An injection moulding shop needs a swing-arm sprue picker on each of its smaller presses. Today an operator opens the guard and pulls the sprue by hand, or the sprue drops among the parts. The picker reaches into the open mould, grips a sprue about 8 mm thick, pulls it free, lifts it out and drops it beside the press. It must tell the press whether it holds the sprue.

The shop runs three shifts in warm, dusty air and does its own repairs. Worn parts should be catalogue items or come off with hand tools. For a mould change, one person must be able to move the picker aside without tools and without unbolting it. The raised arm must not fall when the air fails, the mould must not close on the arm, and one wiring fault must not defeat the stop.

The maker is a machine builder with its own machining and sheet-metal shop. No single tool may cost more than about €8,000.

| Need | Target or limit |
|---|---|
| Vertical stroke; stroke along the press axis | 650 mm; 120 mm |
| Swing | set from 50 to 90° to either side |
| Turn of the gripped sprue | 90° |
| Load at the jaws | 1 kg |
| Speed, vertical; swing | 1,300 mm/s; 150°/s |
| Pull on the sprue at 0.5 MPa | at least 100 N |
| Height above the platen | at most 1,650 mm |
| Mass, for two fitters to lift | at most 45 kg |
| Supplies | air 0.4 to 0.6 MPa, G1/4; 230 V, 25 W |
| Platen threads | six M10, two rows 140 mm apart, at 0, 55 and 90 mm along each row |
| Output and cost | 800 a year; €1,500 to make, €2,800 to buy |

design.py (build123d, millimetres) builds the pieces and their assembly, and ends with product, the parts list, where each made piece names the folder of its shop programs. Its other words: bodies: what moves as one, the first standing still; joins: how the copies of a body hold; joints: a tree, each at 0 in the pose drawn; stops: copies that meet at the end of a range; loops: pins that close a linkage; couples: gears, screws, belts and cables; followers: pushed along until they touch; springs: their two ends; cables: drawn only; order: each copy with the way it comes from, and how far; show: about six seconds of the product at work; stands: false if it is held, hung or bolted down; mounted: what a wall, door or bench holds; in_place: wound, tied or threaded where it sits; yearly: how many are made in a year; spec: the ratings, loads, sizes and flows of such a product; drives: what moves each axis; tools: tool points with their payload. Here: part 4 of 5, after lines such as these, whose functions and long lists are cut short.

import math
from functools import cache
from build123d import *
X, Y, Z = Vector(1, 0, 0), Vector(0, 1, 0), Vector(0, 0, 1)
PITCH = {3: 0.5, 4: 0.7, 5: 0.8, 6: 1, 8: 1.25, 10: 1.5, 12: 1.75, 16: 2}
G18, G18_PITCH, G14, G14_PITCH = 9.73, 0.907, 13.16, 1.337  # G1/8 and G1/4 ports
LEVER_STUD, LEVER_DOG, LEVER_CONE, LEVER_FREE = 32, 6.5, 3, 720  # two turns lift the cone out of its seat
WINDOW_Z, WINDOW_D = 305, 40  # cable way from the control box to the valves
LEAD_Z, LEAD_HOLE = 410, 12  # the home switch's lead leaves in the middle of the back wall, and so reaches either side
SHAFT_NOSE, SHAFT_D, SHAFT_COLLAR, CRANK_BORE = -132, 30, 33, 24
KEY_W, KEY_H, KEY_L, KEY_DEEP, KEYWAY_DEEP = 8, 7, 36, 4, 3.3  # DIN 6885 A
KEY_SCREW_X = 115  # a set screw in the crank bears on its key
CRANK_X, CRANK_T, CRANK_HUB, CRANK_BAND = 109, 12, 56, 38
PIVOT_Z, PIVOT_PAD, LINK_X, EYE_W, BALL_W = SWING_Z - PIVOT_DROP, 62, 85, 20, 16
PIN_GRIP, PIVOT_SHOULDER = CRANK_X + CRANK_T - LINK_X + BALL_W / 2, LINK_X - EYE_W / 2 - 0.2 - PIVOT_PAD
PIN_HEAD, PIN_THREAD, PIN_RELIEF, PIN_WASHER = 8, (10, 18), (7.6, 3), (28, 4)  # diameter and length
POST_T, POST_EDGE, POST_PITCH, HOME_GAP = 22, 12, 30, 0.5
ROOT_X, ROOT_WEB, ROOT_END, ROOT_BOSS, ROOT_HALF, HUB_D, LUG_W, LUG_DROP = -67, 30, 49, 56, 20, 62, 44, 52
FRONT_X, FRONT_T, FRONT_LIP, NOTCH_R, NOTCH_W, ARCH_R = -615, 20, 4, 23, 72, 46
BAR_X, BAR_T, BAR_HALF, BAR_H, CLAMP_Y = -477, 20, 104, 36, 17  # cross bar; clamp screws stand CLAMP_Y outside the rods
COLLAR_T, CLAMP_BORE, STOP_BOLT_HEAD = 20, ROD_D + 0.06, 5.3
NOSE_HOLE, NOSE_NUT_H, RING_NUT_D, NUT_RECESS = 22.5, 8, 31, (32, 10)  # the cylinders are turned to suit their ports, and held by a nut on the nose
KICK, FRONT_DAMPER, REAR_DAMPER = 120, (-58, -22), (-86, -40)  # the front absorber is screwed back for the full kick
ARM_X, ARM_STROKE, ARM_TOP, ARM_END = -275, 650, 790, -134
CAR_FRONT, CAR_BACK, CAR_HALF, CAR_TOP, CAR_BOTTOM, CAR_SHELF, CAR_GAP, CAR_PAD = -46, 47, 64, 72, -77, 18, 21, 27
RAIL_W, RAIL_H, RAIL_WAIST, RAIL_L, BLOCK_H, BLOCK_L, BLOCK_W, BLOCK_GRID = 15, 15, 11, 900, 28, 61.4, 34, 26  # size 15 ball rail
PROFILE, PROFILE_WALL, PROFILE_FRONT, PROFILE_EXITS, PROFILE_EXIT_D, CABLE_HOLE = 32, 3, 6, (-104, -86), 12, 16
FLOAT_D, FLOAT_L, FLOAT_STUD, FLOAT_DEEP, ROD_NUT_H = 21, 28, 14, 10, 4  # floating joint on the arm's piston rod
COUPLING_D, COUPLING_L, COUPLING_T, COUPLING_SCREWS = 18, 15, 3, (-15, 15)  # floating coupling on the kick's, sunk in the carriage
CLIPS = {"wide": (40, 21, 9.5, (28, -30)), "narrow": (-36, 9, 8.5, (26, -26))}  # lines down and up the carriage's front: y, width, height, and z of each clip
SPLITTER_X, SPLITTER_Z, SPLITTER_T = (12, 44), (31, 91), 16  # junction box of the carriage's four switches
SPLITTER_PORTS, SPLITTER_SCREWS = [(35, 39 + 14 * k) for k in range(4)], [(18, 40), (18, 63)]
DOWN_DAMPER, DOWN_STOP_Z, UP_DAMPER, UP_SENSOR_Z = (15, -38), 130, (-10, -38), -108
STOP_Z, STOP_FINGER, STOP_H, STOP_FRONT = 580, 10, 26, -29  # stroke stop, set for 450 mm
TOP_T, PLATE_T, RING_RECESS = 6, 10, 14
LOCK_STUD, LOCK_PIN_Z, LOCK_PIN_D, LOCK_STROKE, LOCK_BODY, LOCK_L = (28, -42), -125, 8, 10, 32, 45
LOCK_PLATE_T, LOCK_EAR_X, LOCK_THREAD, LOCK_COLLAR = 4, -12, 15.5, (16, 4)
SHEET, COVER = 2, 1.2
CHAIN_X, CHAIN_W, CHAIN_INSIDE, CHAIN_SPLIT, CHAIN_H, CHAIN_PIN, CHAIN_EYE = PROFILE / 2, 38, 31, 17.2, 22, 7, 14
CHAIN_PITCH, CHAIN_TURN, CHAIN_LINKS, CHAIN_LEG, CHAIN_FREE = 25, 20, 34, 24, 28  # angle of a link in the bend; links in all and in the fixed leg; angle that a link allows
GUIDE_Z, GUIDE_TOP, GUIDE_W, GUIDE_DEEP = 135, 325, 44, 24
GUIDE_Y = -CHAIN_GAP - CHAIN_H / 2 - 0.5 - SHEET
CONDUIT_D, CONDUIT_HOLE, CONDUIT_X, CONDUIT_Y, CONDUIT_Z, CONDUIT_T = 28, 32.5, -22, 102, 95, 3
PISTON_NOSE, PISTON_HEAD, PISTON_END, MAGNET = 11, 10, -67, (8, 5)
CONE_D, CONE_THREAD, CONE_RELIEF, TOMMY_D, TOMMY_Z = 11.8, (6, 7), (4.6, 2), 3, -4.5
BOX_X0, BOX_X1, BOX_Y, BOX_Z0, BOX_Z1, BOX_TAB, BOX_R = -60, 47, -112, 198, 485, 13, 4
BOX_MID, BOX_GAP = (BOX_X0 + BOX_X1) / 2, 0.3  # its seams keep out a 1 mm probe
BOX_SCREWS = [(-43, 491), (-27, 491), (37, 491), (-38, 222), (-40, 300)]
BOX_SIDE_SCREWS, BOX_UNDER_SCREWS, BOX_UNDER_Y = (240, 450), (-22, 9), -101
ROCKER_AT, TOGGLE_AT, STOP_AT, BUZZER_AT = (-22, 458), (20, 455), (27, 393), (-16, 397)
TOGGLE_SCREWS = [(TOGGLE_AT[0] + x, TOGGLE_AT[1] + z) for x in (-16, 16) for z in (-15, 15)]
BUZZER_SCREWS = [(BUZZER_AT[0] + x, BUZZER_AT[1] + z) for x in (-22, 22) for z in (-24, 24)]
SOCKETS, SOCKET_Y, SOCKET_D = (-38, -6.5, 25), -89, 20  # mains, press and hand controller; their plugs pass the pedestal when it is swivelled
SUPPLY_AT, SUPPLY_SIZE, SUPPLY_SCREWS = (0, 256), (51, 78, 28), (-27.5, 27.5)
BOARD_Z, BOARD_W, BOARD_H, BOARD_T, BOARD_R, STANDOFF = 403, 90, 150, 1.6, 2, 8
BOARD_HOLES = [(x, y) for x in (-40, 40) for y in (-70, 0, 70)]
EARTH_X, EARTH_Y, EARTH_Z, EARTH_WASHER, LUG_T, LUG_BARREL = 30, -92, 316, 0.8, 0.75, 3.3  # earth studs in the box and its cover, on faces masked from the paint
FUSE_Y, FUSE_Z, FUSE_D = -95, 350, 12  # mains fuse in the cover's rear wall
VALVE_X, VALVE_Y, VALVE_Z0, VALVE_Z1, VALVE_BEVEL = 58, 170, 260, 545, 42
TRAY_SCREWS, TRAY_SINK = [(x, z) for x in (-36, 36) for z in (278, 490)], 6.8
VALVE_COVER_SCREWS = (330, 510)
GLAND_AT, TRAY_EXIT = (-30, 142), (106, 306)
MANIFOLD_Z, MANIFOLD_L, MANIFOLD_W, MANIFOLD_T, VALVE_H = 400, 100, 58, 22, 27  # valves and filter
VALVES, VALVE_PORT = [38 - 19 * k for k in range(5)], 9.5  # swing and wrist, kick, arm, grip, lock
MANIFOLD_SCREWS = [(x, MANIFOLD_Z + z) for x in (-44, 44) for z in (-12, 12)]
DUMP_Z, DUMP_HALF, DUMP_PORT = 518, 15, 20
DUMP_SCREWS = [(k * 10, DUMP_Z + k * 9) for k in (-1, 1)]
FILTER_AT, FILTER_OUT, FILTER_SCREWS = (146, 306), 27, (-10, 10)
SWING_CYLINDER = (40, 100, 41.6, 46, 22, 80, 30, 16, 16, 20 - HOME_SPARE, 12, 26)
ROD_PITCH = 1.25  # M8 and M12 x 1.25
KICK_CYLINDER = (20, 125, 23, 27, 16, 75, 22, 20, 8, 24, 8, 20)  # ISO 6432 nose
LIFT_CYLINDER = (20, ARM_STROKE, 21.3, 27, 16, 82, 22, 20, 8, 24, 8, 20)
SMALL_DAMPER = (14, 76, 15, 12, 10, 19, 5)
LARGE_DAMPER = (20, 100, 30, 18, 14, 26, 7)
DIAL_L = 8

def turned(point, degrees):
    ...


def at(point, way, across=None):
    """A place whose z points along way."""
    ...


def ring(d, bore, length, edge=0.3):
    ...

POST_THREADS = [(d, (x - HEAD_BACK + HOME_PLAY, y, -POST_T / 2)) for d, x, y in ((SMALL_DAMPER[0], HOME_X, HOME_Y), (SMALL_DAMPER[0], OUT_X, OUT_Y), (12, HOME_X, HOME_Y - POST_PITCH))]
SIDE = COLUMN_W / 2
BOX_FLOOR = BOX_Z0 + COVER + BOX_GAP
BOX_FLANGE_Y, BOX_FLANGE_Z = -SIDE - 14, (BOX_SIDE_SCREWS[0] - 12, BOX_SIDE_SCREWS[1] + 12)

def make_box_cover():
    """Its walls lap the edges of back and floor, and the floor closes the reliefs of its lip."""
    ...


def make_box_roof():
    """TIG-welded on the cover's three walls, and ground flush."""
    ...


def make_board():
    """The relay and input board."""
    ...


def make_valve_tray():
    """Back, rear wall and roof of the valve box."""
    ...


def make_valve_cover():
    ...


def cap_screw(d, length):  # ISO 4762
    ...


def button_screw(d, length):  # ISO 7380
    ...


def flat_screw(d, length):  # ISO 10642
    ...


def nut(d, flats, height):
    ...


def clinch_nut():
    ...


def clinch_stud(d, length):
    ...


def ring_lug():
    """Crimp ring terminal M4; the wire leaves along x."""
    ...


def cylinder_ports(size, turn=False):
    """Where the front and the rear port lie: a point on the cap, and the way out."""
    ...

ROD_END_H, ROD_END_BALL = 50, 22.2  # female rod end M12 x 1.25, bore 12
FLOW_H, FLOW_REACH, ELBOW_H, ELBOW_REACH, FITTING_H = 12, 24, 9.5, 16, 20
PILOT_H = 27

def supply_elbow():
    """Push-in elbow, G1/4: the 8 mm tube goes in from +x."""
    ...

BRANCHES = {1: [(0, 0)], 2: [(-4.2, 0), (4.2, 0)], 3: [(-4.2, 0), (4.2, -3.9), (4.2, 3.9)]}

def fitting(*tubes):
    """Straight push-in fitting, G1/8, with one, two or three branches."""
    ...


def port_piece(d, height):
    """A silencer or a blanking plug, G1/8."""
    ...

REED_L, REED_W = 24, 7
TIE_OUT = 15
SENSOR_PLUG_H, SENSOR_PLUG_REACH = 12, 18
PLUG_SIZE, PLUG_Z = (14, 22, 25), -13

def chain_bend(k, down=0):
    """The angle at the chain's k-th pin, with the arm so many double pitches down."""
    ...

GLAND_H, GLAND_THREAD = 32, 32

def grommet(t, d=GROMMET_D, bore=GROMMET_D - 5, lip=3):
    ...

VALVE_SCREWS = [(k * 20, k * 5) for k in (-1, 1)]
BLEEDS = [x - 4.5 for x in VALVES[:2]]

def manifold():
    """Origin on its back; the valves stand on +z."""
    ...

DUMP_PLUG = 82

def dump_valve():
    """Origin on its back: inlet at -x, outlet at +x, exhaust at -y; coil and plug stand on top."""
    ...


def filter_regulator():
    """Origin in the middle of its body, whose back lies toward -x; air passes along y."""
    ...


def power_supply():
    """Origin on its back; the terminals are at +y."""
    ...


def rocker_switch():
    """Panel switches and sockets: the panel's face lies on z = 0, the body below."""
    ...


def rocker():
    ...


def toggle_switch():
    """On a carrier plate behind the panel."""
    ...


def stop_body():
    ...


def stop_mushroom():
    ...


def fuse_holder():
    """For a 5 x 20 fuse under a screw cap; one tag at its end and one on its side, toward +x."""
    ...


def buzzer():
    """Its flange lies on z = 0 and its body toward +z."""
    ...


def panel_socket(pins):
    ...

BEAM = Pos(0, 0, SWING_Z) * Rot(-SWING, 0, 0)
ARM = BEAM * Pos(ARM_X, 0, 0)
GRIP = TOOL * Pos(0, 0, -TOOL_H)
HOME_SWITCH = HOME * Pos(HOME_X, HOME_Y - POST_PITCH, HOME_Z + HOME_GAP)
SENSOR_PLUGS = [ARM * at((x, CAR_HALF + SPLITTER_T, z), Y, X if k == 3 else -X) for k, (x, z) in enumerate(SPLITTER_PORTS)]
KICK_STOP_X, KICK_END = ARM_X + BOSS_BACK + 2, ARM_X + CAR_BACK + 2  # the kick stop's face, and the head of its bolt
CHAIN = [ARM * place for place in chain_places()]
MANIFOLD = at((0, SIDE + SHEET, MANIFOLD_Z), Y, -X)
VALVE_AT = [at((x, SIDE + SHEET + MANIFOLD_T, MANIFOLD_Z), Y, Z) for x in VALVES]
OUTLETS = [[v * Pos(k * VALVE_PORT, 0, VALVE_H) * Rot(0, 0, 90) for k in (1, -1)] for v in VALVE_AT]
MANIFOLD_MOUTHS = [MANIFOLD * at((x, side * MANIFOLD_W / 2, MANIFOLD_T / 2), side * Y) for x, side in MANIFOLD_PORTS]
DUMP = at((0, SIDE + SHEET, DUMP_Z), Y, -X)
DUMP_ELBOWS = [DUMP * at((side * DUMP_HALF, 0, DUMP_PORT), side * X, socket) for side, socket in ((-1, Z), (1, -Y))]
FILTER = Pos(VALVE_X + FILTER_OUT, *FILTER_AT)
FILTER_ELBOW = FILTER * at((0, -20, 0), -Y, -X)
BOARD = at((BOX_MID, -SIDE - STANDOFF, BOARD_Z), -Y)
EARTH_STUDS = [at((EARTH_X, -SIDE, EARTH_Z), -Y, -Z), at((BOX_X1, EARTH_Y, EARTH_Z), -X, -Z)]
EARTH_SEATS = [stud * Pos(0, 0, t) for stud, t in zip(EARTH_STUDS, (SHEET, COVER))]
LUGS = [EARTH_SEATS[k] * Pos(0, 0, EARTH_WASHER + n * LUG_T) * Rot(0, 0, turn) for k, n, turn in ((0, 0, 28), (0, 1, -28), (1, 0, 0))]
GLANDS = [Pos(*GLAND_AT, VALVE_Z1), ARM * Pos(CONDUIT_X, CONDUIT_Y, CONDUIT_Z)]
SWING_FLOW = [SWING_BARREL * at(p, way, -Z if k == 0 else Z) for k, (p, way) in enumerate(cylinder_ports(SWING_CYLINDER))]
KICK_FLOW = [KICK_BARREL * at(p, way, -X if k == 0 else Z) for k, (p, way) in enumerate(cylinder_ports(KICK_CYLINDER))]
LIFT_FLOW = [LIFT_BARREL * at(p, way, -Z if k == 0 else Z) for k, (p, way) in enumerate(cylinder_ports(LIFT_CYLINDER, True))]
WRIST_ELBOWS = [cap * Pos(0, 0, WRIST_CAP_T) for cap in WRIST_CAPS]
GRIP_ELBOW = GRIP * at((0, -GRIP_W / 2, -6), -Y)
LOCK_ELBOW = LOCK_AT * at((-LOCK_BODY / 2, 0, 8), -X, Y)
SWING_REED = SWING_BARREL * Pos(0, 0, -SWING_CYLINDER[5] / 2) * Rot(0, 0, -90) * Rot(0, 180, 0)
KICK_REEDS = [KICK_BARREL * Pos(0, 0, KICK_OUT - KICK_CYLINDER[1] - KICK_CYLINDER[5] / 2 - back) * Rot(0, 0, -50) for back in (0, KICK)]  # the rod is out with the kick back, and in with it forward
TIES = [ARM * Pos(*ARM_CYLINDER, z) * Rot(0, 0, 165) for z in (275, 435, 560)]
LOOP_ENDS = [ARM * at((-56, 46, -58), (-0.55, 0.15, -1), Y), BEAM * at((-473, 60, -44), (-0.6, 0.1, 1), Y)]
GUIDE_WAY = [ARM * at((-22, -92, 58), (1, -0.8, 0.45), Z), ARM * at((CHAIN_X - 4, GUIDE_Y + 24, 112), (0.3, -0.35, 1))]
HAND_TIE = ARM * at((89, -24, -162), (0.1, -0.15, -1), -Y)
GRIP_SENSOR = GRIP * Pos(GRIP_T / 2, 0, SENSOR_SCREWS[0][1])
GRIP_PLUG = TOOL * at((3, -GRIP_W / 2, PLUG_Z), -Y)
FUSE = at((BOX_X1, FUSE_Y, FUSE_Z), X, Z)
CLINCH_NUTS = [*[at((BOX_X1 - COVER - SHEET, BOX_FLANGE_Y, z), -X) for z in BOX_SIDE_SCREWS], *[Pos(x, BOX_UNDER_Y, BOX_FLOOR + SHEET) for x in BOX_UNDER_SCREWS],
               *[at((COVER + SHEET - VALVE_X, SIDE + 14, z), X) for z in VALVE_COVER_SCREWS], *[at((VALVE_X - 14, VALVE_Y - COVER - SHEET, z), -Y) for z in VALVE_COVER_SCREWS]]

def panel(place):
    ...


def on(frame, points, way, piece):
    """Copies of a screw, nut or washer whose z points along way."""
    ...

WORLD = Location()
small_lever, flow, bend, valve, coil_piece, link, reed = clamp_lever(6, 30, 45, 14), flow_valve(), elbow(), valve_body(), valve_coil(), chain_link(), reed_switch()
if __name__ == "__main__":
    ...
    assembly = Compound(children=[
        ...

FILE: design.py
        *on(WORLD, [(x, -SIDE - SHEET, z) for x, z in BOX_SCREWS], -Y, button_screw(5, 10)),  # Box screw
        *on(BOARD, [(x, y, -STANDOFF) for x, y in BOARD_HOLES], Z, ring(4.2, 3, STANDOFF, 0)),  # Standoff
        BOARD * make_board(),  # Board-1
        *on(BOARD, [(x, y, BOARD_T) for x, y in BOARD_HOLES], Z, button_screw(3, 6)),  # Board screw
        at((SUPPLY_AT[0], -SIDE - SHEET, SUPPLY_AT[1]), -Y, Z) * power_supply(),  # Power supply-1
        *on(WORLD, [(SUPPLY_AT[0] + x, -SIDE - 0.04, SUPPLY_AT[1]) for x in SUPPLY_SCREWS], Y, flat_screw(3, 6)),  # Supply screw
        at((SOCKETS[0], SOCKET_Y, BOX_FLOOR), -Z) * panel_socket(3),  # Mains socket-1
        at((SOCKETS[1], SOCKET_Y, BOX_FLOOR), -Z) * panel_socket(14),  # Press socket-1
        at((SOCKETS[2], SOCKET_Y, BOX_FLOOR), -Z) * panel_socket(12),  # Controller socket-1
        *on(WORLD, [(x, SOCKET_Y, BOX_FLOOR + SHEET) for x in SOCKETS], Z, nut(SOCKET_D, 24, 3)),  # Socket nut
        *[place * piece for piece in [grommet(SHEET)] for place in (at((0, -SIDE, WINDOW_Z), -Y), at((0, SIDE, WINDOW_Z), Y), at((VALVE_X, *TRAY_EXIT), -X))],  # Grommet
        *[place * piece for piece in [clinch_nut()] for place in CLINCH_NUTS],  # Clinch nut
        WORLD * make_box_cover(),  # Box cover-1
        WORLD * make_box_roof(),  # Box roof-1
        FUSE * fuse_holder(),  # Fuse holder-1
        FUSE * at((0, 0, -COVER), -Z) * nut(FUSE_D, 14, 3),  # Fuse holder nut-1
        *on(WORLD, [(BOX_X1, BOX_FLANGE_Y, z) for z in BOX_SIDE_SCREWS], X, button_screw(4, 6)),  # Cover screw
        *on(WORLD, [(x, BOX_UNDER_Y, BOX_FLOOR - COVER) for x in BOX_UNDER_SCREWS], -Z, button_screw(4, 6)),  # Cover screw
        *[place * piece for piece in [clinch_stud(4, 12)] for place in EARTH_STUDS],  # Earth stud
        *[place * piece for piece in [ring(8, 4.3, EARTH_WASHER, 0)] for place in EARTH_SEATS],  # Earth washer
        *[place * piece for piece in [ring_lug()] for place in LUGS],  # Earth lug
        *[place * Pos(0, 0, LUG_T) * nut(4, 7, 3.2) for place in LUGS[1:]],  # Earth nut
        panel(ROCKER_AT) * rocker_switch(),  # Mains switch-1
        panel(ROCKER_AT) * rocker(),  # Mains rocker-1
        panel(TOGGLE_AT) * toggle_switch(),  # Direction switch-1
        *on(WORLD, [(x, BOX_Y, z) for x, z in TOGGLE_SCREWS], -Y, button_screw(3, 6)),  # Switch screw
        panel(STOP_AT) * stop_body(),  # Stop button-1
        panel(STOP_AT) * stop_mushroom(),  # Stop mushroom-1
        panel(STOP_AT) * at((0, 0, -COVER), -Z) * nut(16, 19, 4),  # Stop button nut-1
        panel(BUZZER_AT) * at((0, 0, -COVER), -Z) * buzzer(),  # Buzzer-1
        *on(WORLD, [(x, BOX_Y, z) for x, z in BUZZER_SCREWS], -Y, button_screw(3, 6)),  # Buzzer screw

        WORLD * make_valve_tray(),  # Valve tray-1
        *on(WORLD, [(x, SIDE + SHEET, z) for x, z in TRAY_SCREWS], Y, button_screw(5, 10)),  # Tray screw
        MANIFOLD * manifold(),  # Manifold-1
        DUMP * dump_valve(),  # Dump valve-1
        *on(WORLD, [(x, SIDE + 0.04, z) for x, z in MANIFOLD_SCREWS + DUMP_SCREWS], -Y, flat_screw(3, 8)),  # Manifold screw
        VALVE_AT[0] * valve,  # Swing valve-1
        *[VALVE_AT[0] * Rot(0, 0, turn) * coil_piece for turn in (0, 180)],  # Swing valve coil
        *[place * valve for place in VALVE_AT[1:3]],  # Stroke valve
        *[place * Rot(0, 0, turn) * coil_piece for place in VALVE_AT[1:3] for turn in (0, 180)],  # Stroke valve coil
        *[place * valve for place in VALVE_AT[3:]],  # Valve
        *[place * coil_piece for place in VALVE_AT[3:]],  # Valve coil
        *[place * Pos(x, y, VALVE_H) * cap_screw(3, 35) for place in VALVE_AT for x, y in VALVE_SCREWS],  # Valve screw
        *[place * piece for piece in [fitting(6, 4, 4)] for place in OUTLETS[0]],  # Triple fitting
        OUTLETS[2][0] * fitting(6, 4),  # Twin fitting-1
        *[place * piece for piece in [fitting(6)] for place in OUTLETS[1] + OUTLETS[2][1:]],  # Fitting
        *[place * piece for piece in [fitting(4)] for place in MANIFOLD_MOUTHS[3:]],  # Bleed valve
        *[outlets[0] * piece for piece in [fitting(4)] for outlets in OUTLETS[3:]],  # Small fitting
        MANIFOLD_MOUTHS[0] * fitting(8),  # Supply fitting-1
        *[place * piece for piece in [supply_elbow()] for place in (FILTER_ELBOW, *DUMP_ELBOWS)],  # Supply elbow
        *[outlets[1] * piece for piece in [port_piece(10, 4)] for outlets in OUTLETS[3:]],  # Port plug
        *[place * piece for piece in [port_piece(11, 20)] for place in (*MANIFOLD_MOUTHS[1:3], DUMP * at((0, -DUMP_HALF, DUMP_PORT), -Y))],  # Silencer
        FILTER * filter_regulator(),  # Filter regulator-1
        *on(WORLD, [(VALVE_X - SHEET, FILTER_AT[0] + y, FILTER_AT[1]) for y in FILTER_SCREWS], -X, button_screw(4, 8)),  # Filter screw
        WORLD * make_valve_cover(),  # Valve cover-1
        *on(WORLD, [(-VALVE_X, SIDE + 14, z) for z in VALVE_COVER_SCREWS], -X, button_screw(4, 6)),  # Cover screw
        *on(WORLD, [(VALVE_X - 14, VALVE_Y, z) for z in VALVE_COVER_SCREWS], Y, button_screw(4, 6)),  # Cover screw
    ])


# ---------------------------------------------------------------- cables and tubes
def way(frame, v):
    return [round(c, 5) + 0 for c in ((frame * Pos(*v)).position - frame.position).normalized()]


def spot(frame, p=(0, 0, 0)):
    return [round(c, 3) + 0 for c in (frame * Pos(*p)).position]


def via(body, frame, *points, by=(0, 0, 0)):
    """Points of a cable on one body, each as a place and a heading; by shifts the cable within its bundle."""
    return [[body, spot(frame, Vector(p[:3]) + Vector(by)), way(frame, p[3:])] for p in points]


def into(body, place, reach, height):
    """The end of a tube in an elbow's socket."""
    return via(body, place, (reach - 2, 0, height, -1, 0, 0))


def cable(d, finish, *parts):
    return {"d": d, "finish": finish, "through": [p for part in parts for p in part]}


ORIGIN, TUBE, WIRE = Location(), "black plastic", "black rubber"
VALVE_COILS = [("SWING_IN", "SWING_OUT"), ("FORWARD", "BACK"), ("DOWN", "UP"), ("GRIP",), ("LOCK",)]  # a valve's upper coil feeds its upper outlet, and its lower coil the lower
OUTLET_OF = {coil: (valve, port) for valve, coils in enumerate(VALVE_COILS) for port, coil in enumerate(coils)}
COIL_PLUGS = {coil: f"J{11 + k}" for k, coil in enumerate(("LOCK", "GRIP", "DOWN", "UP", "DUMP", "FORWARD", "BACK", "SWING_IN", "SWING_OUT"))}
ON_CARRIAGE = ["KICKED", "KICK_BACK", "HELD", "ARM_UP"]  # the junction box's sockets 1 to 4, and pins 3 to 6 of J3
PLUGS = {"J1": (-31, -70), "J3": (0, -70), "J2": (16, -70), "J10": (28, -70), "J4": (-23, -32), "J5": (23, -32), "J6": (22, 68), "J7": (-22, 68), "J8": (2, 68),
         **{plug: (8.6 * (k - 4), -61) for k, plug in enumerate(COIL_PLUGS.values())}}  # on the board
PLUG_Y = -SIDE - STANDOFF - BOARD_T - 8
SOCKET_TOP = BOX_FLOOR + 14


def from_plug(name, dx=0):
    return via("upright", ORIGIN, (BOX_MID + PLUGS[name][0] + dx, PLUG_Y, BOARD_Z + PLUGS[name][1], 0, -1, 0))


def terminal(k):
    """The supply's terminals, from below: live, neutral, earth, minus, plus."""
    return SUPPLY_AT[0] - SUPPLY_SIZE[1] / 2 + 6, -SIDE - SHEET - 16, SUPPLY_AT[1] + 9 * (k - 2)


def fixed(*points, by=(0, 0, 0)):
    return via("upright", ORIGIN, *points, by=by)


def at_lug(k, sense=1):
    return via("upright", LUGS[k], (9, 0, LUG_BARREL / 2, sense, 0, 0))


def through_column(k):
    """From the control box through the upright's windows into the valve box: eleven leads round the carriage's cable."""
    x, z = turned((8, 0), 200 - 360 * k / 11) if k < 11 else (0, 0)
    return fixed((0, -SIDE - 12, WINDOW_Z, 0, 1, 0), (0, SIDE + 8, WINDOW_Z, 0, 1, 0), by=(x, 0, z))


def from_board(plug, k):
    x, z = BOX_MID + PLUGS[plug][0], BOARD_Z + PLUGS[plug][1]
    return from_plug(plug) + fixed((x / 2, -78 - (z - WINDOW_Z) / 4, (z + WINDOW_Z) / 2, -x, 0, WINDOW_Z - z)) + through_column(k)


def service_loop(plug, dx, x, low):
    """From the top of the board down the box and up again, so that the cover comes 120 mm off."""
    x0 = BOX_MID + PLUGS[plug][0] + dx
    return from_plug(plug, dx) + fixed((x0, -81, 455, 0, 0, -1), (x0, -78, low + 14, 0, 0, -1), ((x0 + x) / 2, -91, low, x - x0, -26, 0), (x, -103, low + 14, 0, 0, 1))


# 790 long, which reaches the carriage at 90 degrees to either side with the kick set forward and out
CONDUIT_WAY = fixed((-39, 162, 639, -0.24, 0.58, 0.77)) + via("carriage", ARM, (160, 186, 398, -0.63, 0.77, 0.07), (55, 239, 358, -0.82, -0.08, -0.57))


def through_conduit(k):
    """Nine tubes round the carriage's cable."""
    x, y = turned((8, 0), 40 * k) if k < 9 else (0, 0)
    start = via("upright", GLANDS[0], (x, y, -14, 0, 0, 1), (x, y, GLAND_H + 2, 0, 0, 1))
    return start + CONDUIT_WAY + via("carriage", GLANDS[1], (x, y, GLAND_H + 2, 0, 0, -1), (x, y, -12, 0, 0, -1))


def at_outlet(coil, branch=(0, 0)):
    """A tube's start in the fitting that this coil feeds."""
    valve, port = OUTLET_OF[coil]
    return via("upright", OUTLETS[valve][port], (*branch, FITTING_H - 2, 0, 0, 1))


def from_outlet(coil, branch=(0, 0)):
    """Out of a valve's fitting and upward."""
    (valve, port), (dx, drop) = OUTLET_OF[coil], branch
    return at_outlet(coil, branch) + fixed((VALVES[valve] + dx, 143 + 10 * port + 0.6 * drop, MANIFOLD_Z + 40, 0, 0, 1))


def to_bleed(k):
    """Over the coils and down behind them."""
    return fixed((BLEEDS[k] + 8, 122, 498, -0.2, -1, 0.1), (BLEEDS[k], 84, 499, 0, -1, 0), (BLEEDS[k], SIDE + SHEET + MANIFOLD_T / 2, 476, 0, 0, -1)) + via("upright", MANIFOLD_MOUTHS[3 + k], (0, 0, FITTING_H - 2, 0, 0, -1))


def to_upper_coil(valve):
    """Up the rear wall and across above the valves."""
    x, y = VALVES[valve], 99 - 4 * valve
    over = fixed((VALVE_X - 20, y, 490, -1, 0, 0)) if valve > 1 else []
    return fixed((30, 76, 316, 1, 0.4, 0.4), (VALVE_X - 5, y, 345, 0, 0, 1), (VALVE_X - 5, y - 8 * (valve == 0), 470, 0, 0, 1)) + over + fixed((x + 7.5, (y + 113) / 2, 488, -0.7, 0.7, 0)) + via("upright", VALVE_AT[valve], (76, 0, VALVE_H + 12, -1, 0, 0))


def to_lower_coil(valve):
    return fixed((VALVES[valve] * 0.7, 92, 308, 0.3, 1, 0)) + via("upright", VALVE_AT[valve], (-76, 0, VALVE_H + 12, 1, 0, 0))


def to_coil(coil):
    valve, port = OUTLET_OF[coil]
    return (to_upper_coil, to_lower_coil)[port](valve)


def from_splitter(switch):
    return via("carriage", SENSOR_PLUGS[ON_CARRIAGE.index(switch)], (SENSOR_PLUG_REACH, 0, SENSOR_PLUG_H, 1, 0, 0))


# each line's place under the wide clips, sideways and off the face: kick tubes and leads, the hand's tubes and lead, the lock's tube
LANES = [(7.3, 3.2), (1.2, 3.2), (7.5, 7.8), (4.2, 7.4), (-4, 2.2), (-8.2, 2.2), (-4, 6.4), (0, 7.8), (-8.2, 6.4)]


def down_front(k):
    """Round the carriage's far corner and down its front face, flat enough for the cross bar to come up."""
    (dy, off), (y, _, _, (high, low)) = LANES[k], CLIPS["wide"]
    return via("carriage", ARM, (CAR_FRONT - off - 2, 72, 60 - dy / 2, -0.3, -1, -0.1), *[(CAR_FRONT - off, y + dy, z, 0, 0, -1) for z in (high + 4, low - 4)])


def kick_loop(k):
    """It hangs between two ties, and has ties along it that aren't drawn."""
    x, y = ((3.1, 0), (-3.1, 0), (0, 4.4), (0, -4.4))[k]
    return down_front(k) + via("carriage", LOOP_ENDS[0], (x, y, 0, 0, 0, 1)) + via("cross bar", LOOP_ENDS[1], (x, y, 0, 0, 0, 1))


def link_body(k):
    return f"chain {k + 1}" if k < CHAIN_LINKS else "arm"


def to_hand(k):
    """Across the carriage, up the guide, through the chain and down inside the arm."""
    x, y = turned((3.3, 0), 45 + 90 * k)
    (middle, _, _, (high, low)), dy, off = CLIPS["narrow"], 2.1 * (-1, 1)[k % 2], 2.2 + 4.2 * (k // 2)
    across = via("carriage", ARM, (CAR_FRONT - off, 2, dy - 62, 0, -1, 0), *[(CAR_FRONT - off - 2.2 * (z == 0), middle + dy, z, 0, 0, 1) for z in (low - 4, low + 6, 0, high - 6, high + 4)], (CAR_FRONT - off - 1, -66, 52 + dy, 0.25, -1, 0.15))
    rise = [p for tie in GUIDE_WAY for p in via("carriage", tie, (0.85 * x, 0.85 * y, 0, 0, 0, 1))] + via("carriage", ARM, (CHAIN_X + x, GUIDE_Y + 20 + y, GUIDE_Z, 0, 0, 1))
    bend = [p for n in (0, *range(9, CHAIN_LINKS, 2)) for p in via(link_body(n), CHAIN[n], (x, y, CHAIN_PITCH / 2, 0, 0, 1))]
    exit_z = PROFILE_EXITS[k // 2]
    side = 2.4 * (-1, 1)[k % 2]
    inside = via("arm", ARM, (CHAIN_X + x, -y, ARM_TOP - 10, 0, 0, -1), (12 + 4.5 * (k // 2), side, exit_z + 60, 0, 0, -1), (12 + 4.5 * (k // 2), side, exit_z + 17, 0, 0, -1), (PROFILE + 1, side, exit_z, 1, 0, 0))
    return down_front(k + 4) + across + rise + bend + inside


def through_hand_tie(x):
    return via("arm", HAND_TIE, *[(x, 0, z, 0, 0, 1) for z in (-2, 2)])


def to_swing(k):
    return fixed((VALVE_X - 6, TRAY_EXIT[0], TRAY_EXIT[1], 1, 0, 0), (VALVE_X + 4, TRAY_EXIT[0], TRAY_EXIT[1], 1, 0, 0), by=(0, *turned((8.5, 0), 90 + 60 * k)))

# Supply rails
#   230 V AC, 0.3 A: mains socket -> fuse, 2 A slow, in the live core -> two-pole mains switch -> power supply; earth to a stud in the box, and on to the cover and the supply's case.
#   24 V DC, 1.1 A: power supply -> board J1. It feeds the switches, the hand controller (J5), the two stop relays and the 5 V regulator.
#   24 V valves, 0.4 A: through the force-guided stop relays K3 and K4 in series, to the coils. Each relay holds itself through a channel of its own in the stop button (J6),
#     the hand controller's stop (J5), and the press's stop and guard door (J4): K3's on the plus side, K4's on the minus side, so that a short between them drops both.
#     They stay off when the door is shut again, until the hand controller's reset button is pressed; that works only if both have dropped, and not if it is held down.
#   5 V DC, 30 mA: regulator on the board, for the processor and the RS-485 link to the hand controller.
#   Air, 0.5 MPa: filter regulator -> soft-start and dump valve -> manifold -> five valves. The lock has a valve of its own, which draws the pin only from the start of a stroke
#     until the arm is up again, so a waiting arm hangs on the pin however slowly the air fails.
#     A stop vents the manifold. The valves of kick and arm spring to their open centre and vent their cylinders, the lock's pin comes out and the jaws let go.
#     The swing's valve shuts and halts the beam; swing and wrist then bleed into the empty manifold through two check valves, in 4 s.
#     Only the air under the arm's piston stays, behind a check valve that the tube for arm down opens: it can't press the arm down, and a button lets it out.
# Outputs: nine coils of 63 mA (swing, kick and arm both ways, grip, lock, dump) by a transistor each, on J11 to J19; buzzer on J7.
#   To the press on J4: "cycle start", "ejector free", the third contacts of both stop buttons, and "mould area free" by two relays in series that are read back.
#   One of these is held by the switches for arm up or swung out themselves; the coil for arm down can be switched only while the mould is open or the arm swung out.
# Inputs: swing home on J2, swing out on J10; kick forward, kick back, sprue held and arm up through the carriage's junction box on J3; mould open on J4; direction on J8.
#   The arm's way down is timed, as its end moves with the stroke stop
CABLES = [
    cable(CONDUIT_D, TUBE, via("upright", GLANDS[0], (0, 0, GLAND_H, 0, 0, 1)), CONDUIT_WAY, via("carriage", GLANDS[1], (0, 0, GLAND_H, 0, 0, -1))),
    # air
    cable(8, TUBE, via("upright", FILTER_ELBOW, (FITTING_H - 2, 0, FLOW_H, 1, 0, 0)), fixed((VALVE_X - 6, TRAY_EXIT[0] + 7.5, TRAY_EXIT[1], -1, 0, 0), (14, 140, 325, -0.3, 0.7, 0.65), (10, 162, 380, 0, 0, 1), (22, 162, 480, 0.1, 0, 1)),
          into("upright", DUMP_ELBOWS[0], FITTING_H, FLOW_H)),
    cable(8, TUBE, via("upright", DUMP_ELBOWS[1], (FITTING_H - 2, 0, FLOW_H, 1, 0, 0)), via("upright", MANIFOLD_MOUTHS[0], (0, 0, FITTING_H - 2, 0, 0, -1))),
    # swing and kick: the upper outlet draws the rod in, for home and for forward
    *[cable(6, TUBE, at_outlet(coil, BRANCHES[3][0]), fixed((30, 154 - 9 * k, 364, 0, 0, -1), (22, 122, 320 - 8 * k, 0.1, -0.8, -0.55)), to_swing(k + 1),
            fixed(((91, 38, 317, -0.1, -1, 0.1), (92, 50, 284, -0.1, -0.85, -0.55))[k]), into("swing barrel", SWING_FLOW[k], FLOW_REACH, FLOW_H)) for k, coil in enumerate(VALVE_COILS[0])],
    *[cable(4, TUBE, from_outlet(coil, BRANCHES[3][2]), to_bleed(k)) for k, coil in enumerate(VALVE_COILS[0])],
    cable(6, TUBE, from_outlet("FORWARD"), through_conduit(0), kick_loop(0), via("cross bar", BEAM, (-480, 63, -25, -0.25, -0.25, 0.95), (-485, 45, -9, -0.1, -1, 0.15)), into("cross bar", KICK_FLOW[0], FLOW_REACH, FLOW_H)),
    cable(6, TUBE, from_outlet("BACK"), through_conduit(6), kick_loop(1), via("cross bar", BEAM, (-505, 50, -20, -1, -0.4, 0.1), (-565, 15, -23, -1, -0.1, 0)), into("cross bar", KICK_FLOW[1], FLOW_REACH, FLOW_H)),
    # arm: up feeds the nose, which points down; down feeds the top cap and the check valve's pilot
    cable(6, TUBE, from_outlet("UP"), through_conduit(4), via("carriage", ARM, (16, 110, 54, 1, 0, -0.2), (62, 70, 44, 0, -1, -0.2), (42, 41, 16, -0.7, -0.1, -0.7)), into("carriage", LIFT_FLOW[0], FLOW_REACH, FLOW_H)),
    cable(4, TUBE, from_outlet("DOWN", BRANCHES[2][1]), through_conduit(8), via("carriage", ARM, (18, 115, 58, 1, 0.1, -0.2), (69, 70, 46, 0, -1, -0.2), (52, 40, 12, -0.55, -0.1, -0.85)), into("carriage", LIFT_FLOW[0], ELBOW_REACH + 2, PILOT_H)),
    cable(6, TUBE, from_outlet("DOWN", BRANCHES[2][0]), through_conduit(2), via("carriage", ARM, (-46, 100, 54, -0.8, -0.6, 0), (-64, 70, 92, 0.1, -0.3, 1)), *[via("carriage", tie, (TIE_OUT, 0, 2.5, 0, 0, 1)) for tie in TIES], into("carriage", LIFT_FLOW[1], FLOW_REACH, FLOW_H)),
    cable(4, TUBE, from_outlet("LOCK"), through_conduit(7), down_front(8),
          via("carriage", ARM, (-52, 0, -70, 0, -1, -0.15), (-53, -58, -76, 0.1, -1, 0), (-36, -76, -76, 1, -0.1, 0), (-20, -76, -76, 1, 0, 0)), into("carriage", LOCK_ELBOW, ELBOW_REACH, ELBOW_H)),
    # wrist: the swing out feeds the near cap and turns the hand; the swing home feeds the far cap, so that the jaws straddle the sprue in the mould
    *[cable(4, TUBE, from_outlet(coil, BRANCHES[3][1]), through_conduit(1 + 2 * k), to_hand(k), via("arm", ARM, (70, (2 * k - 1) * 26, -136, 0, 0.5 * (2 * k - 1), -1)), into("arm", WRIST_ELBOWS[k], ELBOW_REACH, ELBOW_H))
      for k, coil in enumerate(("SWING_OUT", "SWING_IN"))],
    cable(4, TUBE, from_outlet("GRIP"), through_conduit(5), to_hand(2), through_hand_tie(1.5), into("hand", GRIP_ELBOW, ELBOW_REACH, ELBOW_H)),
    # switches
    cable(3, WIRE, from_board("J10", 7), fixed((16, 86, 294, 0.8, 0.6, 0)), to_swing(3), fixed((112, 50, 280, 0.1, -1, -0.3)), via("swing barrel", SWING_REED, (0, SWING_CYLINDER[2] / 2 + 4, REED_L / 2, 0, 0, -1))),
    # the home switch's lead goes up inside the column; its 330 mm outside pass round the crank to a tail that is 150 mm away on either side
    cable(3, WIRE, from_board("J2", 8)[:-1], fixed((5, -40, 298, 0.2, 1, 0), (32, -10, 335, 0, 0.2, 1), (34, 0, LEAD_Z - 18, 0, 0, 1), (50, 0, LEAD_Z, 1, 0, 0), (60, 0, LEAD_Z, 1, 0, 0), (69, 4, LEAD_Z, 1, 1, 0), (73, 13, LEAD_Z, 0, 1, 0), (73, 108, 416, 0.1, 1, 0.2)),
          via("home stop", ORIGIN, (112, 165, 470, 0.7, 0, 0.7), (134, 146, 507, 0, -0.6, 0.8)), via("home stop", HOME_SWITCH, (12, 3, 66, -1, -0.4, 0), (0, 0, 44, 0, 0, -1))),
    cable(5, WIRE, from_plug("J3"), fixed((-9, -88, 336, 0, -1, 0), (-6, -106, 319, 0.2, 0, -1), (-1, -88, 302, 0.1, 1, 0)), through_column(11), fixed((-34, 96, 318, -0.6, 0.75, 0.3), (-50, 130, 365, 0, 0, 1), (-50, 132, 470, 0, 0, 1)), through_conduit(9), via("carriage", ARM, (SPLITTER_X[0], CAR_HALF + 10, 50, 1, -0.2, 0))),
    *[cable(3, WIRE, from_splitter(switch), kick_loop(2 + k), via("cross bar", BEAM, *points), via("cross bar", KICK_REEDS[k], (0, KICK_CYLINDER[2] / 2 + 4, REED_L / 2, 0, 0, -1)))
      for k, (switch, *points) in enumerate((("KICK_BACK", (-480, 44, -30, 0, -1, -0.1), (-481, 8, -31, -0.4, -0.8, 0.5)), ("KICKED", (-505, 44, -23, -1, -0.5, 0.1), (-565, 6, -22, -1, -0.2, 0.1))))],
    cable(3, WIRE, from_splitter("ARM_UP"), via("carriage", ARM, (64, 70, 64, 0, -1, -0.6), (56, -25, -8, -0.2, -0.6, -0.8), (*LOCK_STUD, UP_SENSOR_Z + 44, 0, 0, -1))),
    cable(3, WIRE, from_splitter("HELD"), to_hand(3), through_hand_tie(-2), via("hand", GRIP_PLUG, (PLUG_SIZE[0] / 2, 0, 16, -1, 0, 0))),
    cable(3, WIRE, via("hand", GRIP_PLUG, (PLUG_SIZE[0] / 2, -6, 16, 1, 0, 0)), via("hand", GRIP, (44, -22, -14, 0, 0.4, -1)), via("hand", GRIP_SENSOR, (7, 0, -22, -1, 0, 0))),
    # valve coils
    *[cable(3, WIRE, from_board(COIL_PLUGS[coil], k), to_coil(coil)) for coil, k in {"LOCK": 0, "GRIP": 1, "DOWN": 2, "FORWARD": 4, "SWING_IN": 5, "SWING_OUT": 6, "BACK": 9, "UP": 10}.items()],
    cable(3, WIRE, from_board(COIL_PLUGS["DUMP"], 3), fixed((30, 72, 318, 1, 0.3, 0.4), (VALVE_X - 5, 79, 345, 0, 0, 1), (VALVE_X - 5, 79, 450, 0, 0, 1), (36, 132, 480, -1, 0.3, 0)), via("upright", DUMP, (0, -19, DUMP_PLUG, 0, 1, 0))),
    # mains, low voltage and the press; every lead to the cover hangs in a loop
    cable(2, "brown rubber", fixed((SOCKETS[0] + 3, SOCKET_Y - 5, SOCKET_TOP, 0, 0, 1), (-38, -104, 348, 0, 0, 1), (-20, -104, 364, 1, 0, -0.1)), via("upright", FUSE, (0, 0, -27, 0, 0, 1))),
    cable(2, "brown rubber", via("upright", FUSE, (5.7, 0, -20, 1, 0, 0)), fixed((6, -88, 385, -0.5, 0.2, 1), (-12, -78, 436, -0.3, 0.1, 1), (ROCKER_AT[0] + 6, BOX_Y + 27, ROCKER_AT[1] - 6, 0, -1, 0))),
    cable(2, "blue rubber", fixed((SOCKETS[0] - 3, SOCKET_Y - 5, SOCKET_TOP, 0, 0, 1), (10, -104, 280, 0, 0, 1), (-50, -92, 345, 0, 0, 1), (-48, -82, 425, 0.2, 0.2, 1), (ROCKER_AT[0] - 6, BOX_Y + 27, ROCKER_AT[1] - 6, 0, -1, 0))),
    *[cable(2, finish, fixed((ROCKER_AT[0] + dx, BOX_Y + 27, ROCKER_AT[1] + 6, 0, 1, 0), (-42, -78, 462 + dx / 2, -0.6, 0, -0.8), (-45 + dx / 2, -90, 360, 0, 0, -1), (dx / 2, -99, 295, 0, 0, -1), (-23, -87, 256 - dx, -0.55, 0.45, -0.7), (*terminal(k), 0, 1, 0)))
      for k, dx, finish in ((0, 6, "brown rubber"), (1, -6, "blue rubber"))],
    cable(2, "green rubber", fixed((SOCKETS[0] - 6, SOCKET_Y + 3, SOCKET_TOP, 0, 0, 1), (-20, -98, 236, 1, 0, 0.3), (34, -92, 262, 0.2, 0.2, 1), (40, -74, 290, 0, 0.9, 0.4)), at_lug(0, -1)),
    cable(2, "green rubber", at_lug(1), fixed((16, -72, 290, -0.5, -0.8, -0.1), (-42, -90, 274, -0.2, 0, -1), (*terminal(2), 0, 1, 0))),
    cable(2, "green rubber", at_lug(1), fixed((22, -80, 290, 0, -1, -0.4), (20, -90, 240, 0, 0, -1), (30, -96, 226, 1, -0.4, 0), (40, -100, 240, 0, 0, 1)), at_lug(2, -1)),
    *[cable(2, finish, fixed((*terminal(k), 0, -1, 0), (-31 + dx, -94, 300, 0, 0, 1), (BOX_MID + PLUGS["J1"][0] + dx, PLUG_Y, BOARD_Z + PLUGS["J1"][1], 0, 1, 0)))
      for k, dx, finish in ((4, -1.25, "red rubber"), (3, 1.25, WIRE))],
    cable(6, WIRE, from_plug("J4"), fixed((-24, -94, 340, 0, 0, -1), (-20, -92, 260, 0.1, 0, -1), (SOCKETS[1], SOCKET_Y, SOCKET_TOP, 0, 0, -1))),
    cable(6, WIRE, from_plug("J5", 7), fixed((19, -86, 346, -0.3, -0.1, -1), (12, -94, 260, 0.1, 0, -1), (SOCKETS[2], SOCKET_Y, SOCKET_TOP, 0, 0, -1))),
    cable(4, WIRE, service_loop("J6", -2, 2, 325), fixed((8, -80, 365, 0.35, 0.7, 0.6), (23, -74, 388, 0.5, -0.5, 0.7), (STOP_AT[0], BOX_Y + 26, STOP_AT[1], 0, -1, 0))),
    *[cable(2, finish, service_loop(plug, dx, lane + dx, 325), fixed((x + 2 * dx, -84, z - 16, 0, 0, 1), (x + 2 * dx, BOX_Y + COVER + 14, z, 0, -1, 0)))
      for plug, lane, (x, z) in (("J7", -31, (BUZZER_AT[0] - 8, BUZZER_AT[1] + 15)), ("J8", -8, TOGGLE_AT)) for dx, finish in ((-1.25, "red rubber"), (1.25, WIRE))],
]


# ---------------------------------------------------------------- product
def made(name, material, finish, *threads, **more):
    return {name: {"folder": name.lower().replace(" ", "_"), "material": material, "finish": finish, **({"threads": list(threads)} if threads else {}), **more}}


def unit(name, sold_as, material, finish, grams, *threads, **more):
    return {name: {"bought": sold_as, "material": material, "finish": finish, "grams": grams, **({"threads": list(threads)} if threads else {}), **more}}


def standard(finish, **sizes):
    return {name.replace("_", " "): {"bought": size, **({"finish": finish} if finish else {})} for name, size in sizes.items()}


def thread(male, d, start, direction, length, pitch=None):
    return {"male": male, "d": d, "pitch": pitch or PITCH[d], "from": list(Vector(start)), "to": list(Vector(start) + Vector(direction) * length)}


def air_cylinder(barrel, rod, size, grams, rod_grams, turn=False):
    sold_as = f"round air cylinder {size[0]} x {size[1]}, cushioned, magnetic piston, {round(math.pi * size[0] ** 2 / 4 * 0.6)} N at 6 bar"
    ports = [thread(False, G18, p, -v, 7, G18_PITCH) for p, v in cylinder_ports(size, turn)]
    nose = [] if size == SWING_CYLINDER else [thread(True, size[6], (0, 0, 0), Z, size[7], 1.5)]  # the swing cylinder hangs by its eye
    return {**unit(barrel, sold_as, "stainless steel 304 and aluminium", "aluminium", grams, *nose, *ports),
            **unit(rod, sold_as, "stainless steel", "chrome", rod_grams, thread(True, size[10], (0, 0, size[9]), Z, size[11], ROD_PITCH))}


def fine_nut(name, d, height, grams, pitch=1.5, material="mild steel", finish="zinc steel"):
    return unit(name, f"lock nut M{d} x {pitch}, {height} high", material, finish, grams, thread(False, d, (0, 0, 0), Z, height, pitch))


def every(name, count, first=1):
    return [f"{name}-{k}" for k in range(first, first + count)]


def one(*names):
    return [f"{name}-1" for name in names]


def put(copies, frame=ORIGIN, towards=None, travel=40):
    return {"put": copies if isinstance(copies, list) else [copies], **({"from": way(frame, towards), "travel": travel} if towards else {})}


def wrapped(copies):
    return {"put": copies, "in_place": "tied"}


def group(name, *steps_of_it):
    return {"group": name, "steps": list(steps_of_it)}


def joint(name, kind, parent, child, frame, axis, limits=None, **more):
    return {"name": name, "type": kind, "on": parent, "moves": child, "at": spot(frame), "axis": way(frame, axis), **({"range": limits} if limits else {}), **more}


def arm_stroke(stations):
    """The arm runs on, and the chain's bend rolls one link for every two pitches."""
    return [{"move": {"arm": 2 * CHAIN_PITCH * n, **{link_body(k - 1): chain_bend(k, n) - chain_bend(k) for k in range(CHAIN_LEG - DOWN[-1], CHAIN_LINKS - 1)}}, "seconds": 0.08, "steady": True} for n in stations[1:]]


DOWN = range((STOP_Z - DOWN_STOP_Z) // (2 * CHAIN_PITCH) + 1)
UP, AS_SET = DOWN[::-1], {"swing setting": 0, "stop setting": 0, "out stop setting": 0}
ALUMINIUM, CAST, WHITE, SILVER, BLACK = "aluminium 6061-T6", "aluminium A356", "#e8eaec paint", "anodised aluminium", "blackened steel"
PORT = thread(True, G18, (0, 0, 0), -Z, 6, G18_PITCH)
GUIDE = f"profile rail and carriages 15, standard, {RAIL_L} long, 11.4 kN"
SMALL_ABSORBER, LARGE_ABSORBER = "adjustable shock absorber M14 x 1.5, stroke 15, 20 J, spring return, with end stop", "shock absorber M20 x 1.5, stroke 30, spring return, with end stop"
DRAG_CHAIN = f"cable drag chain 18 x {CHAIN_INSIDE}, pitch {CHAIN_PITCH}, radius 48, snap-open, with end brackets"
LOCK, ROD_EYE = "anti-drop lock, air cylinder 16 x 10, spring out, with pull knob", "spherical rod eye for air cylinders, M12 x 1.25 socket, 12 mm ball bore"
ONE_COIL = "pneumatic solenoid valve 5/2, G1/8, 24 V DC 1.5 W"
SHUT_CENTRE, OPEN_CENTRE = (f"pneumatic solenoid valve 5/3, {centre} centre, G1/8, 24 V DC 1.5 W, two coils" for centre in ("closed", "exhaust"))
MAINS_SWITCH, STOP_BUTTON = "red snap-in mains rocker switch with lamp, two poles, 230 V 16 A", "emergency stop button 16 mm, three break contacts, 24 V 3 A"
PROXIMITY = "inductive proximity switch M12 x 1, PNP, 24 V 200 mA, range 4 mm"
VALVE_PORTS = [thread(False, G18, (k * VALVE_PORT, 0, VALVE_H), -Z, 8, G18_PITCH) for k in (-1, 1)]
SOCKET_THREAD = thread(True, SOCKET_D, (0, 0, 0), -Z, 14, 1)
STOP_SET = ARM_STROKE - (STOP_Z - DOWN_STOP_Z)  # how much higher the stroke stop can be set
SET_BACK = ROOT_X - ROOT_BOSS - KICK_STOP_X - COLLAR_T  # how far the kick can be set: until its stop meets the root bracket,
SET_FORWARD = ARM_X + CAR_FRONT - KICK - SMALL_DAMPER[4] - SMALL_DAMPER[1] - DIAL_L - FRONT_X - FRONT_T  # or its front absorber the front plate

product = {
    "name": "Swing-arm sprue picker",
    "yearly": 800,
    "pieces": {
        **made("Pedestal", "cast iron", WHITE), **made("Hook", "steel DC01", WHITE), **made("Spigot", "steel C45", BLACK),
        **made("Upright", CAST, WHITE, thread(False, 12, (PIVOT_PAD, 0, PIVOT_Z), -X, 21)),
        **made("Swing shaft", "steel C45", BLACK), **made("Bearing spacer", ALUMINIUM, "aluminium"), **made("Bearing cap", "mild steel S235", "zinc steel"),
        **made("End washer", "mild steel S235", "zinc steel"), **made("Crank", "ductile iron", WHITE, thread(False, 6, (KEY_SCREW_X - CRANK_X - CRANK_T, 0, CRANK_BORE / 2 + KEYWAY_DEEP), Z, 13)),
        **made("Crank pin", "alloy steel 42CrMo4", "zinc steel", thread(True, PIN_THREAD[0], (0, 0, PIN_GRIP - 0.5), Z, PIN_THREAD[1])),
        **made("Pin spacer", "free-cutting steel 11SMnPb30", "zinc steel"),
        **made("Pivot stud", "steel C45", BLACK, thread(True, 12, (0, 0, -18), Z, 15), thread(True, 8, (0, 0, PIVOT_SHOULDER + EYE_W + 2.9), Z, 10)),
        **made("Root bracket", CAST, WHITE), **made("Guide rod", "hardened shaft steel", "chrome"), **made("Side member", "aluminium 6063-T6", SILVER),
        **made("Front plate", ALUMINIUM, WHITE), **made("Cross bar", ALUMINIUM, SILVER, thread(False, SMALL_DAMPER[0], (0, *FRONT_DAMPER), X, BAR_T, 1.5)), **made("Kick stop", "mild steel S235", BLACK),
        **made("Carriage", CAST, WHITE, thread(False, LARGE_DAMPER[0], (*DOWN_DAMPER, CAR_TOP), -Z, CAR_SHELF, 1.5), thread(False, SMALL_DAMPER[0], (*UP_DAMPER, CAR_BOTTOM), Z, CAR_SHELF, 1.5),
               thread(False, 12, (*LOCK_STUD, CAR_BOTTOM), Z, CAR_SHELF, 1)),
        **made("Lock bracket", "mild steel S235", "zinc steel"), **made("Chain guide", "mild steel S235", WHITE), **made("Guide gusset", "mild steel S235", WHITE), **made("Conduit bracket", "mild steel S235", WHITE),
        **made("Arm profile", "aluminium 6063-T6", SILVER), **made("Stroke stop", "alloy steel 42CrMo4", "nickel"), **made("Stop gib", "brass C360", "brass"), **made("Top plate", ALUMINIUM, SILVER),
        **made("End plate", ALUMINIUM, SILVER, thread(False, 8, (*LOCK_STUD, 0), -Z, PLATE_T)), **made("Lock stud", "steel C45", BLACK, thread(True, 8, (0, 0, -LOCK_THREAD), Z, LOCK_THREAD - 2)),
        **made("Wrist body", ALUMINIUM, SILVER), **made("Wrist cap", ALUMINIUM, SILVER), **made("Rack piston", "stainless steel 303", "stainless steel"),
        **made("Wrist pinion", "alloy steel 42CrMo4", BLACK), **made("Thrust ring", "acetal (POM)", "white plastic"), **made("Tool block", ALUMINIUM, SILVER),
        **made("Gripper body", ALUMINIUM, SILVER), **made("Grip piston", "stainless steel 303", "stainless steel", thread(False, CONE_THREAD[0], (0, 0, PISTON_END), Z, 11)),
        **made("Grip cone", "case-hardening steel 16MnCr5", "ground steel", thread(True, CONE_THREAD[0], (0, 0, CONE_RELIEF[1]), Z, CONE_THREAD[1])), **made("Cheek", "structural steel S355", "nickel"),
        **made("Jaw", "alloy steel 42CrMo4", "nickel"), **made("Jaw pin", "alloy steel 42CrMo4", BLACK), **made("Roller", "bearing steel 100Cr6", "ground steel"),
        **made("Piston spring", "spring steel", "steel"), **made("Jaw spring", "spring steel", "steel"),
        **made("Box back", "steel DC01", WHITE), **made("Box cover", "steel DC01", WHITE), **made("Board", "FR4", "green plastic"),
        **made("Valve tray", "steel DC01", WHITE), **made("Valve cover", "steel DC01", WHITE),
        **made("Stop collar", ALUMINIUM, WHITE), **made("Lock brace", "mild steel S235", "zinc steel"),
        **made("Stop post", ALUMINIUM, SILVER, *[thread(False, d, place, Z, POST_T, 1 if d == 12 else 1.5) for d, place in POST_THREADS]),
        **made("Stop arm", ALUMINIUM, WHITE), **made("Bush spacer", ALUMINIUM, "aluminium"), **made("Box roof", "steel DC01", WHITE),
        **standard(BLACK, Spigot_screw="ISO4762 M8x55", Cap_screw="ISO10642 M4x12", Shaft_screw="ISO4762 M8x20", Root_screw="ISO4762 M8x30", Rear_rod_screw="ISO4762 M8x25",
                   Front_rod_screw="ISO4762 M8x20", Member_screw="ISO7380 M5x12", Bar_screw="ISO4762 M6x30", Bush_screw="ISO7380 M4x8", Block_screw="ISO4762 M4x16",
                   Lock_bracket_screw="ISO4762 M5x14", Lock_screw="ISO4762 M4x45", Bracket_screw="ISO7380 M5x10", Chain_screw="ISO7380 M4x10", Rail_screw="ISO4762 M4x16",
                   Stop_screw="ISO4762 M5x12", Top_screw="ISO7380 M4x16", End_plate_screw="ISO4762 M4x16", Wrist_screw="ISO4762 M4x50", Wrist_cap_screw="ISO4762 M3x10",
                   Tool_screw="ISO4026 M6x8", Gripper_screw="ISO4762 M3x20", Grip_switch_screw="ISO4762 M3x12", Plug_screw="ISO4762 M3x30", Box_screw="ISO7380 M5x10", Tray_screw="ISO7380 M5x10",
                   Manifold_screw="ISO10642 M3x8", Valve_screw="ISO4762 M3x35", Key_screw="ISO4026 M6x12", Collar_screw="ISO4762 M6x40", Post_screw="ISO4762 M6x20", Coupling_screw="ISO7380 M4x10",
                   Clip_screw="ISO7380 M4x8", Junction_screw="ISO4762 M4x25", Brace_screw="ISO7380 M4x6", Arm_screw="ISO4762 M8x45", Stop_bolt="ISO4017 M8x40", Stop_bolt_nut="ISO4035 M8"),
        **standard("zinc steel", Hook_screw="ISO7380 M4x8", Cheek_screw="ISO7380 M4x10", Board_screw="ISO7380 M3x6", Supply_screw="ISO10642 M3x6", Cover_screw="ISO7380 M4x6",
                   Buzzer_screw="ISO7380 M3x6", Switch_screw="ISO7380 M3x6", Filter_screw="ISO7380 M4x8", Pin_nut="ISO7040 M10", Pivot_washer="ISO7089 M8", Pivot_nut="ISO7040 M8",
                   Rod_end_nut="ISO4035 M12x1.25", Rod_nut="ISO4035 M8", Stud_nut="ISO4035 M8", Chain_nut="ISO10511 M4", Clinch_nut="CLINCH M4", Standoff="STANDOFF M3x8", Earth_stud="STUD M4x12", Earth_nut="ISO4032 M4",
                   Collar_washer="ISO7089 M6", Arm_washer="ISO7089 M8"),
        **standard(None, Stop_pin="ISO2338 8x20", Jaw_clip="DIN6799 4", Roller_pin="ISO2338 3x18", Cheek_pin="ISO2338 3x26", Magnet="MAGNET 8x5", Cap_seal="ORING 18x1.5",
                   Gripper_seal="ORING 19x1.5", Swing_bearing_outer_ring="BEARING 6205", Swing_bearing_inner_ring="BEARING 6205",
                   Wrist_bearing_outer_ring="BEARING 6900", Wrist_bearing_inner_ring="BEARING 6900", Top_bearing_outer_ring="BEARING 6000", Top_bearing_inner_ring="BEARING 6000"),
        **unit("Rack seal", "pneumatic piston lip seal, U-ring 16 x 10 x 2.55, low friction", "NBR rubber", "black rubber", 0.3),
        **unit("Piston seal", "pneumatic piston lip seal, U-ring 18 x 12 x 2.55, low friction", "NBR rubber", "black rubber", 0.3),
        **unit("Key", "parallel key 8 x 7 x 36", "steel C45", "steel", 15), **unit("Bush washer", "large washer M4, 4.3 x 12 x 1", "mild steel", BLACK, 0.8),
        **unit("Pin washer", "hardened clamping washer M10, DIN 6340, 10.5 x 28 x 4", "steel", BLACK, 16),
        **unit("Swivel lever", "adjustable clamping lever M16 x 32, 90 degree cone point, lever 108 mm", "zinc and steel", "black paint", 250, thread(True, 16, (0, 0, 0), -Z, LEVER_STUD - LEVER_DOG)),
        **unit("Clamp lever", "adjustable clamping lever M6 x 30, lever 45 mm", "zinc and steel", "black paint", 40, thread(True, 6, (0, 0, 0), -Z, 30)),
        **air_cylinder("Swing cylinder", "Swing piston rod", SWING_CYLINDER, 520, 330), **air_cylinder("Kick cylinder", "Kick piston rod", KICK_CYLINDER, 190, 100),
        **air_cylinder("Arm cylinder", "Arm piston rod", LIFT_CYLINDER, 380, 330, True),
        **unit("Rod end", ROD_EYE, "zinc steel", "zinc steel", 81, thread(False, 12, (0, 0, -ROD_END_H), Z, 22, ROD_PITCH)), **unit("Rod end ball", ROD_EYE, "bearing steel", "chrome", 26),
        **unit("Floating joint", "floating joint for air cylinders, M8 x 1.25, 0.5 mm and 5 degrees", "steel", "zinc steel", 50, thread(True, 8, (0, 0, 0), -Z, FLOAT_STUD), thread(False, 8, (0, 0, FLOAT_L), -Z, FLOAT_DEEP)),
        **unit("Rod coupling", "flanged floating coupling for air cylinders, M8 x 1.25, 0.5 mm sideways", "steel", "zinc steel", 38, thread(False, 8, (0, 0, COUPLING_T), -Z, COUPLING_T + COUPLING_L)),
        **fine_nut("Nose nut", LIFT_CYLINDER[6], NOSE_NUT_H, 16), **unit("Ring nut", "two-hole ring nut M22 x 1.5, 31 x 8", "mild steel", "zinc steel", 22, thread(False, KICK_CYLINDER[6], (0, 0, 0), Z, NOSE_NUT_H, 1.5)),
        **unit("Wide line clip", "one-hole saddle clip for tubes, 21 x 9.5", "mild steel", "zinc steel", 4), **unit("Line clip", "one-hole saddle clip for tubes, 9 x 8.5", "mild steel", "zinc steel", 3),
        **unit("Loop tie", "cable tie 3.6 x 100", "pa6", "black plastic", 0.4), **unit("Bundle tie", "cable tie 3.6 x 100", "pa6", "black plastic", 0.4), **unit("Hand tie", "cable tie 3.6 x 100", "pa6", "black plastic", 0.4),
        **unit("Junction box", "sensor junction box, four M8 sockets, 24 V 2 A, with six-core cable", "pbt", "black plastic", 45, *[thread(False, 8, (x, SPLITTER_T, z), -Y, 7, 1) for x, z in SPLITTER_PORTS]),
        **unit("Sensor plug", "angled sensor plug M8, 3 pins, 24 V 3 A", "brass and pur", "black plastic", 6, thread(True, 8, (0, 0, 0), -Z, 5, 1)),
        **unit("Speed controller", "one-way flow control valve G1/8, 6 mm tube, 10 bar", "brass and pbt", "light grey plastic", 18, PORT),
        **unit("Check controller", "one-way flow control valve with pilot-operated check and manual bleed, G1/8, 6 mm tube, 4 mm pilot, 10 bar", "brass and pbt", "light grey plastic", 32, PORT),
        **unit("Elbow", "push-in elbow M5, 4 mm tube, 10 bar", "brass and pbt", "nickel", 4, thread(True, 5, (0, 0, 0), -Z, 3.5)),
        **unit("Wrist speed controller", "one-way flow control valve M5, 4 mm tube, 10 bar", "brass and pbt", "light grey plastic", 7, thread(True, 5, (0, 0, 0), -Z, 3.5)),
        **unit("Cylinder switch", "cylinder reed switch 24 V 100 mA, 7 x 7 x 24", "plastic", "black plastic", 6),
        **unit("Swing switch band", "stainless tie band 5 x 0.5 x 200", "stainless steel", BLACK, 3, flexible=True),
        **unit("Kick switch band", "stainless tie band 5 x 0.5 x 130", "stainless steel", BLACK, 2, flexible=True),
        **unit("Cable tie", "cable tie 4.8 x 160", "pa6", "black plastic", 1),
        **unit("Absorber", SMALL_ABSORBER, "steel", BLACK, 75, thread(True, 14, (0, 0, 0), -Z, SMALL_DAMPER[1], 1.5)),
        **unit("Absorber dial", SMALL_ABSORBER, "plastic", "#2a78c8 plastic", 2), **unit("Absorber plunger", SMALL_ABSORBER, "steel", "black plastic", 8),
        **unit("Arm absorber", LARGE_ABSORBER, "steel", "nickel", 190, thread(True, 20, (0, 0, 0), -Z, LARGE_DAMPER[1], 1.5)),
        **unit("Arm absorber plunger", LARGE_ABSORBER, "steel", "white plastic", 20),
        **fine_nut("Absorber nut", 14, 5, 6, finish=BLACK), **fine_nut("Arm absorber nut", 20, 7, 15), **fine_nut("Arm switch nut", 12, 4, 4, 1), **fine_nut("Home switch nut", 12, 4, 4, 1),
        **fine_nut("Gland nut", GLAND_THREAD, 7, 5, 1.5, "pa6", "black plastic"), **fine_nut("Socket nut", SOCKET_D, 3, 4, 1),
        **fine_nut("Stop button nut", 16, 4, 1, 1, "pa6", "black plastic"), **fine_nut("Fuse holder nut", FUSE_D, 3, 0.3, 1, "pa6", "black plastic"),
        **unit("Ball bush", "linear ball bush 20 x 32 x 42, standard, 882 N", "bearing steel", "ground steel", 87),
        **unit("Rail", GUIDE, "bearing steel", "ground steel", 1305),
        **unit("Runner block", GUIDE, "bearing steel", "ground steel", 180, *[thread(False, 4, (-BLOCK_H, y * BLOCK_GRID / 2, z * BLOCK_GRID / 2), X, 5) for y in (-1, 1) for z in (-1, 1)]),
        **unit("Arm switch", PROXIMITY, "brass", "nickel", 25, thread(True, 12, (0, 0, 4), Z, 40, 1)), **unit("Home switch", PROXIMITY, "brass", "nickel", 25, thread(True, 12, (0, 0, 4), Z, 40, 1)),
        **unit("Lock cylinder", LOCK, "aluminium", "aluminium", 100, thread(False, 5, (-LOCK_BODY / 2, 0, 8), X, 5)), **unit("Lock pin", LOCK, "steel", "chrome", 50),
        **unit("Conduit gland", "conduit gland M32 x 1.5 for 28 mm corrugated conduit", "pa6", "black plastic", 25, thread(True, GLAND_THREAD, (0, 0, 0), -Z, 11, 1.5)),
        **unit("Chain link", DRAG_CHAIN, "pa6", "black plastic", 8), **unit("Chain fixed end", DRAG_CHAIN, "pa6", "black plastic", 7), **unit("Chain moving end", DRAG_CHAIN, "pa6", "black plastic", 5),
        **unit("Grip switch", "reed switch 24 V with lamp, flat case with slotted ears", "plastic", "grey plastic", 8),
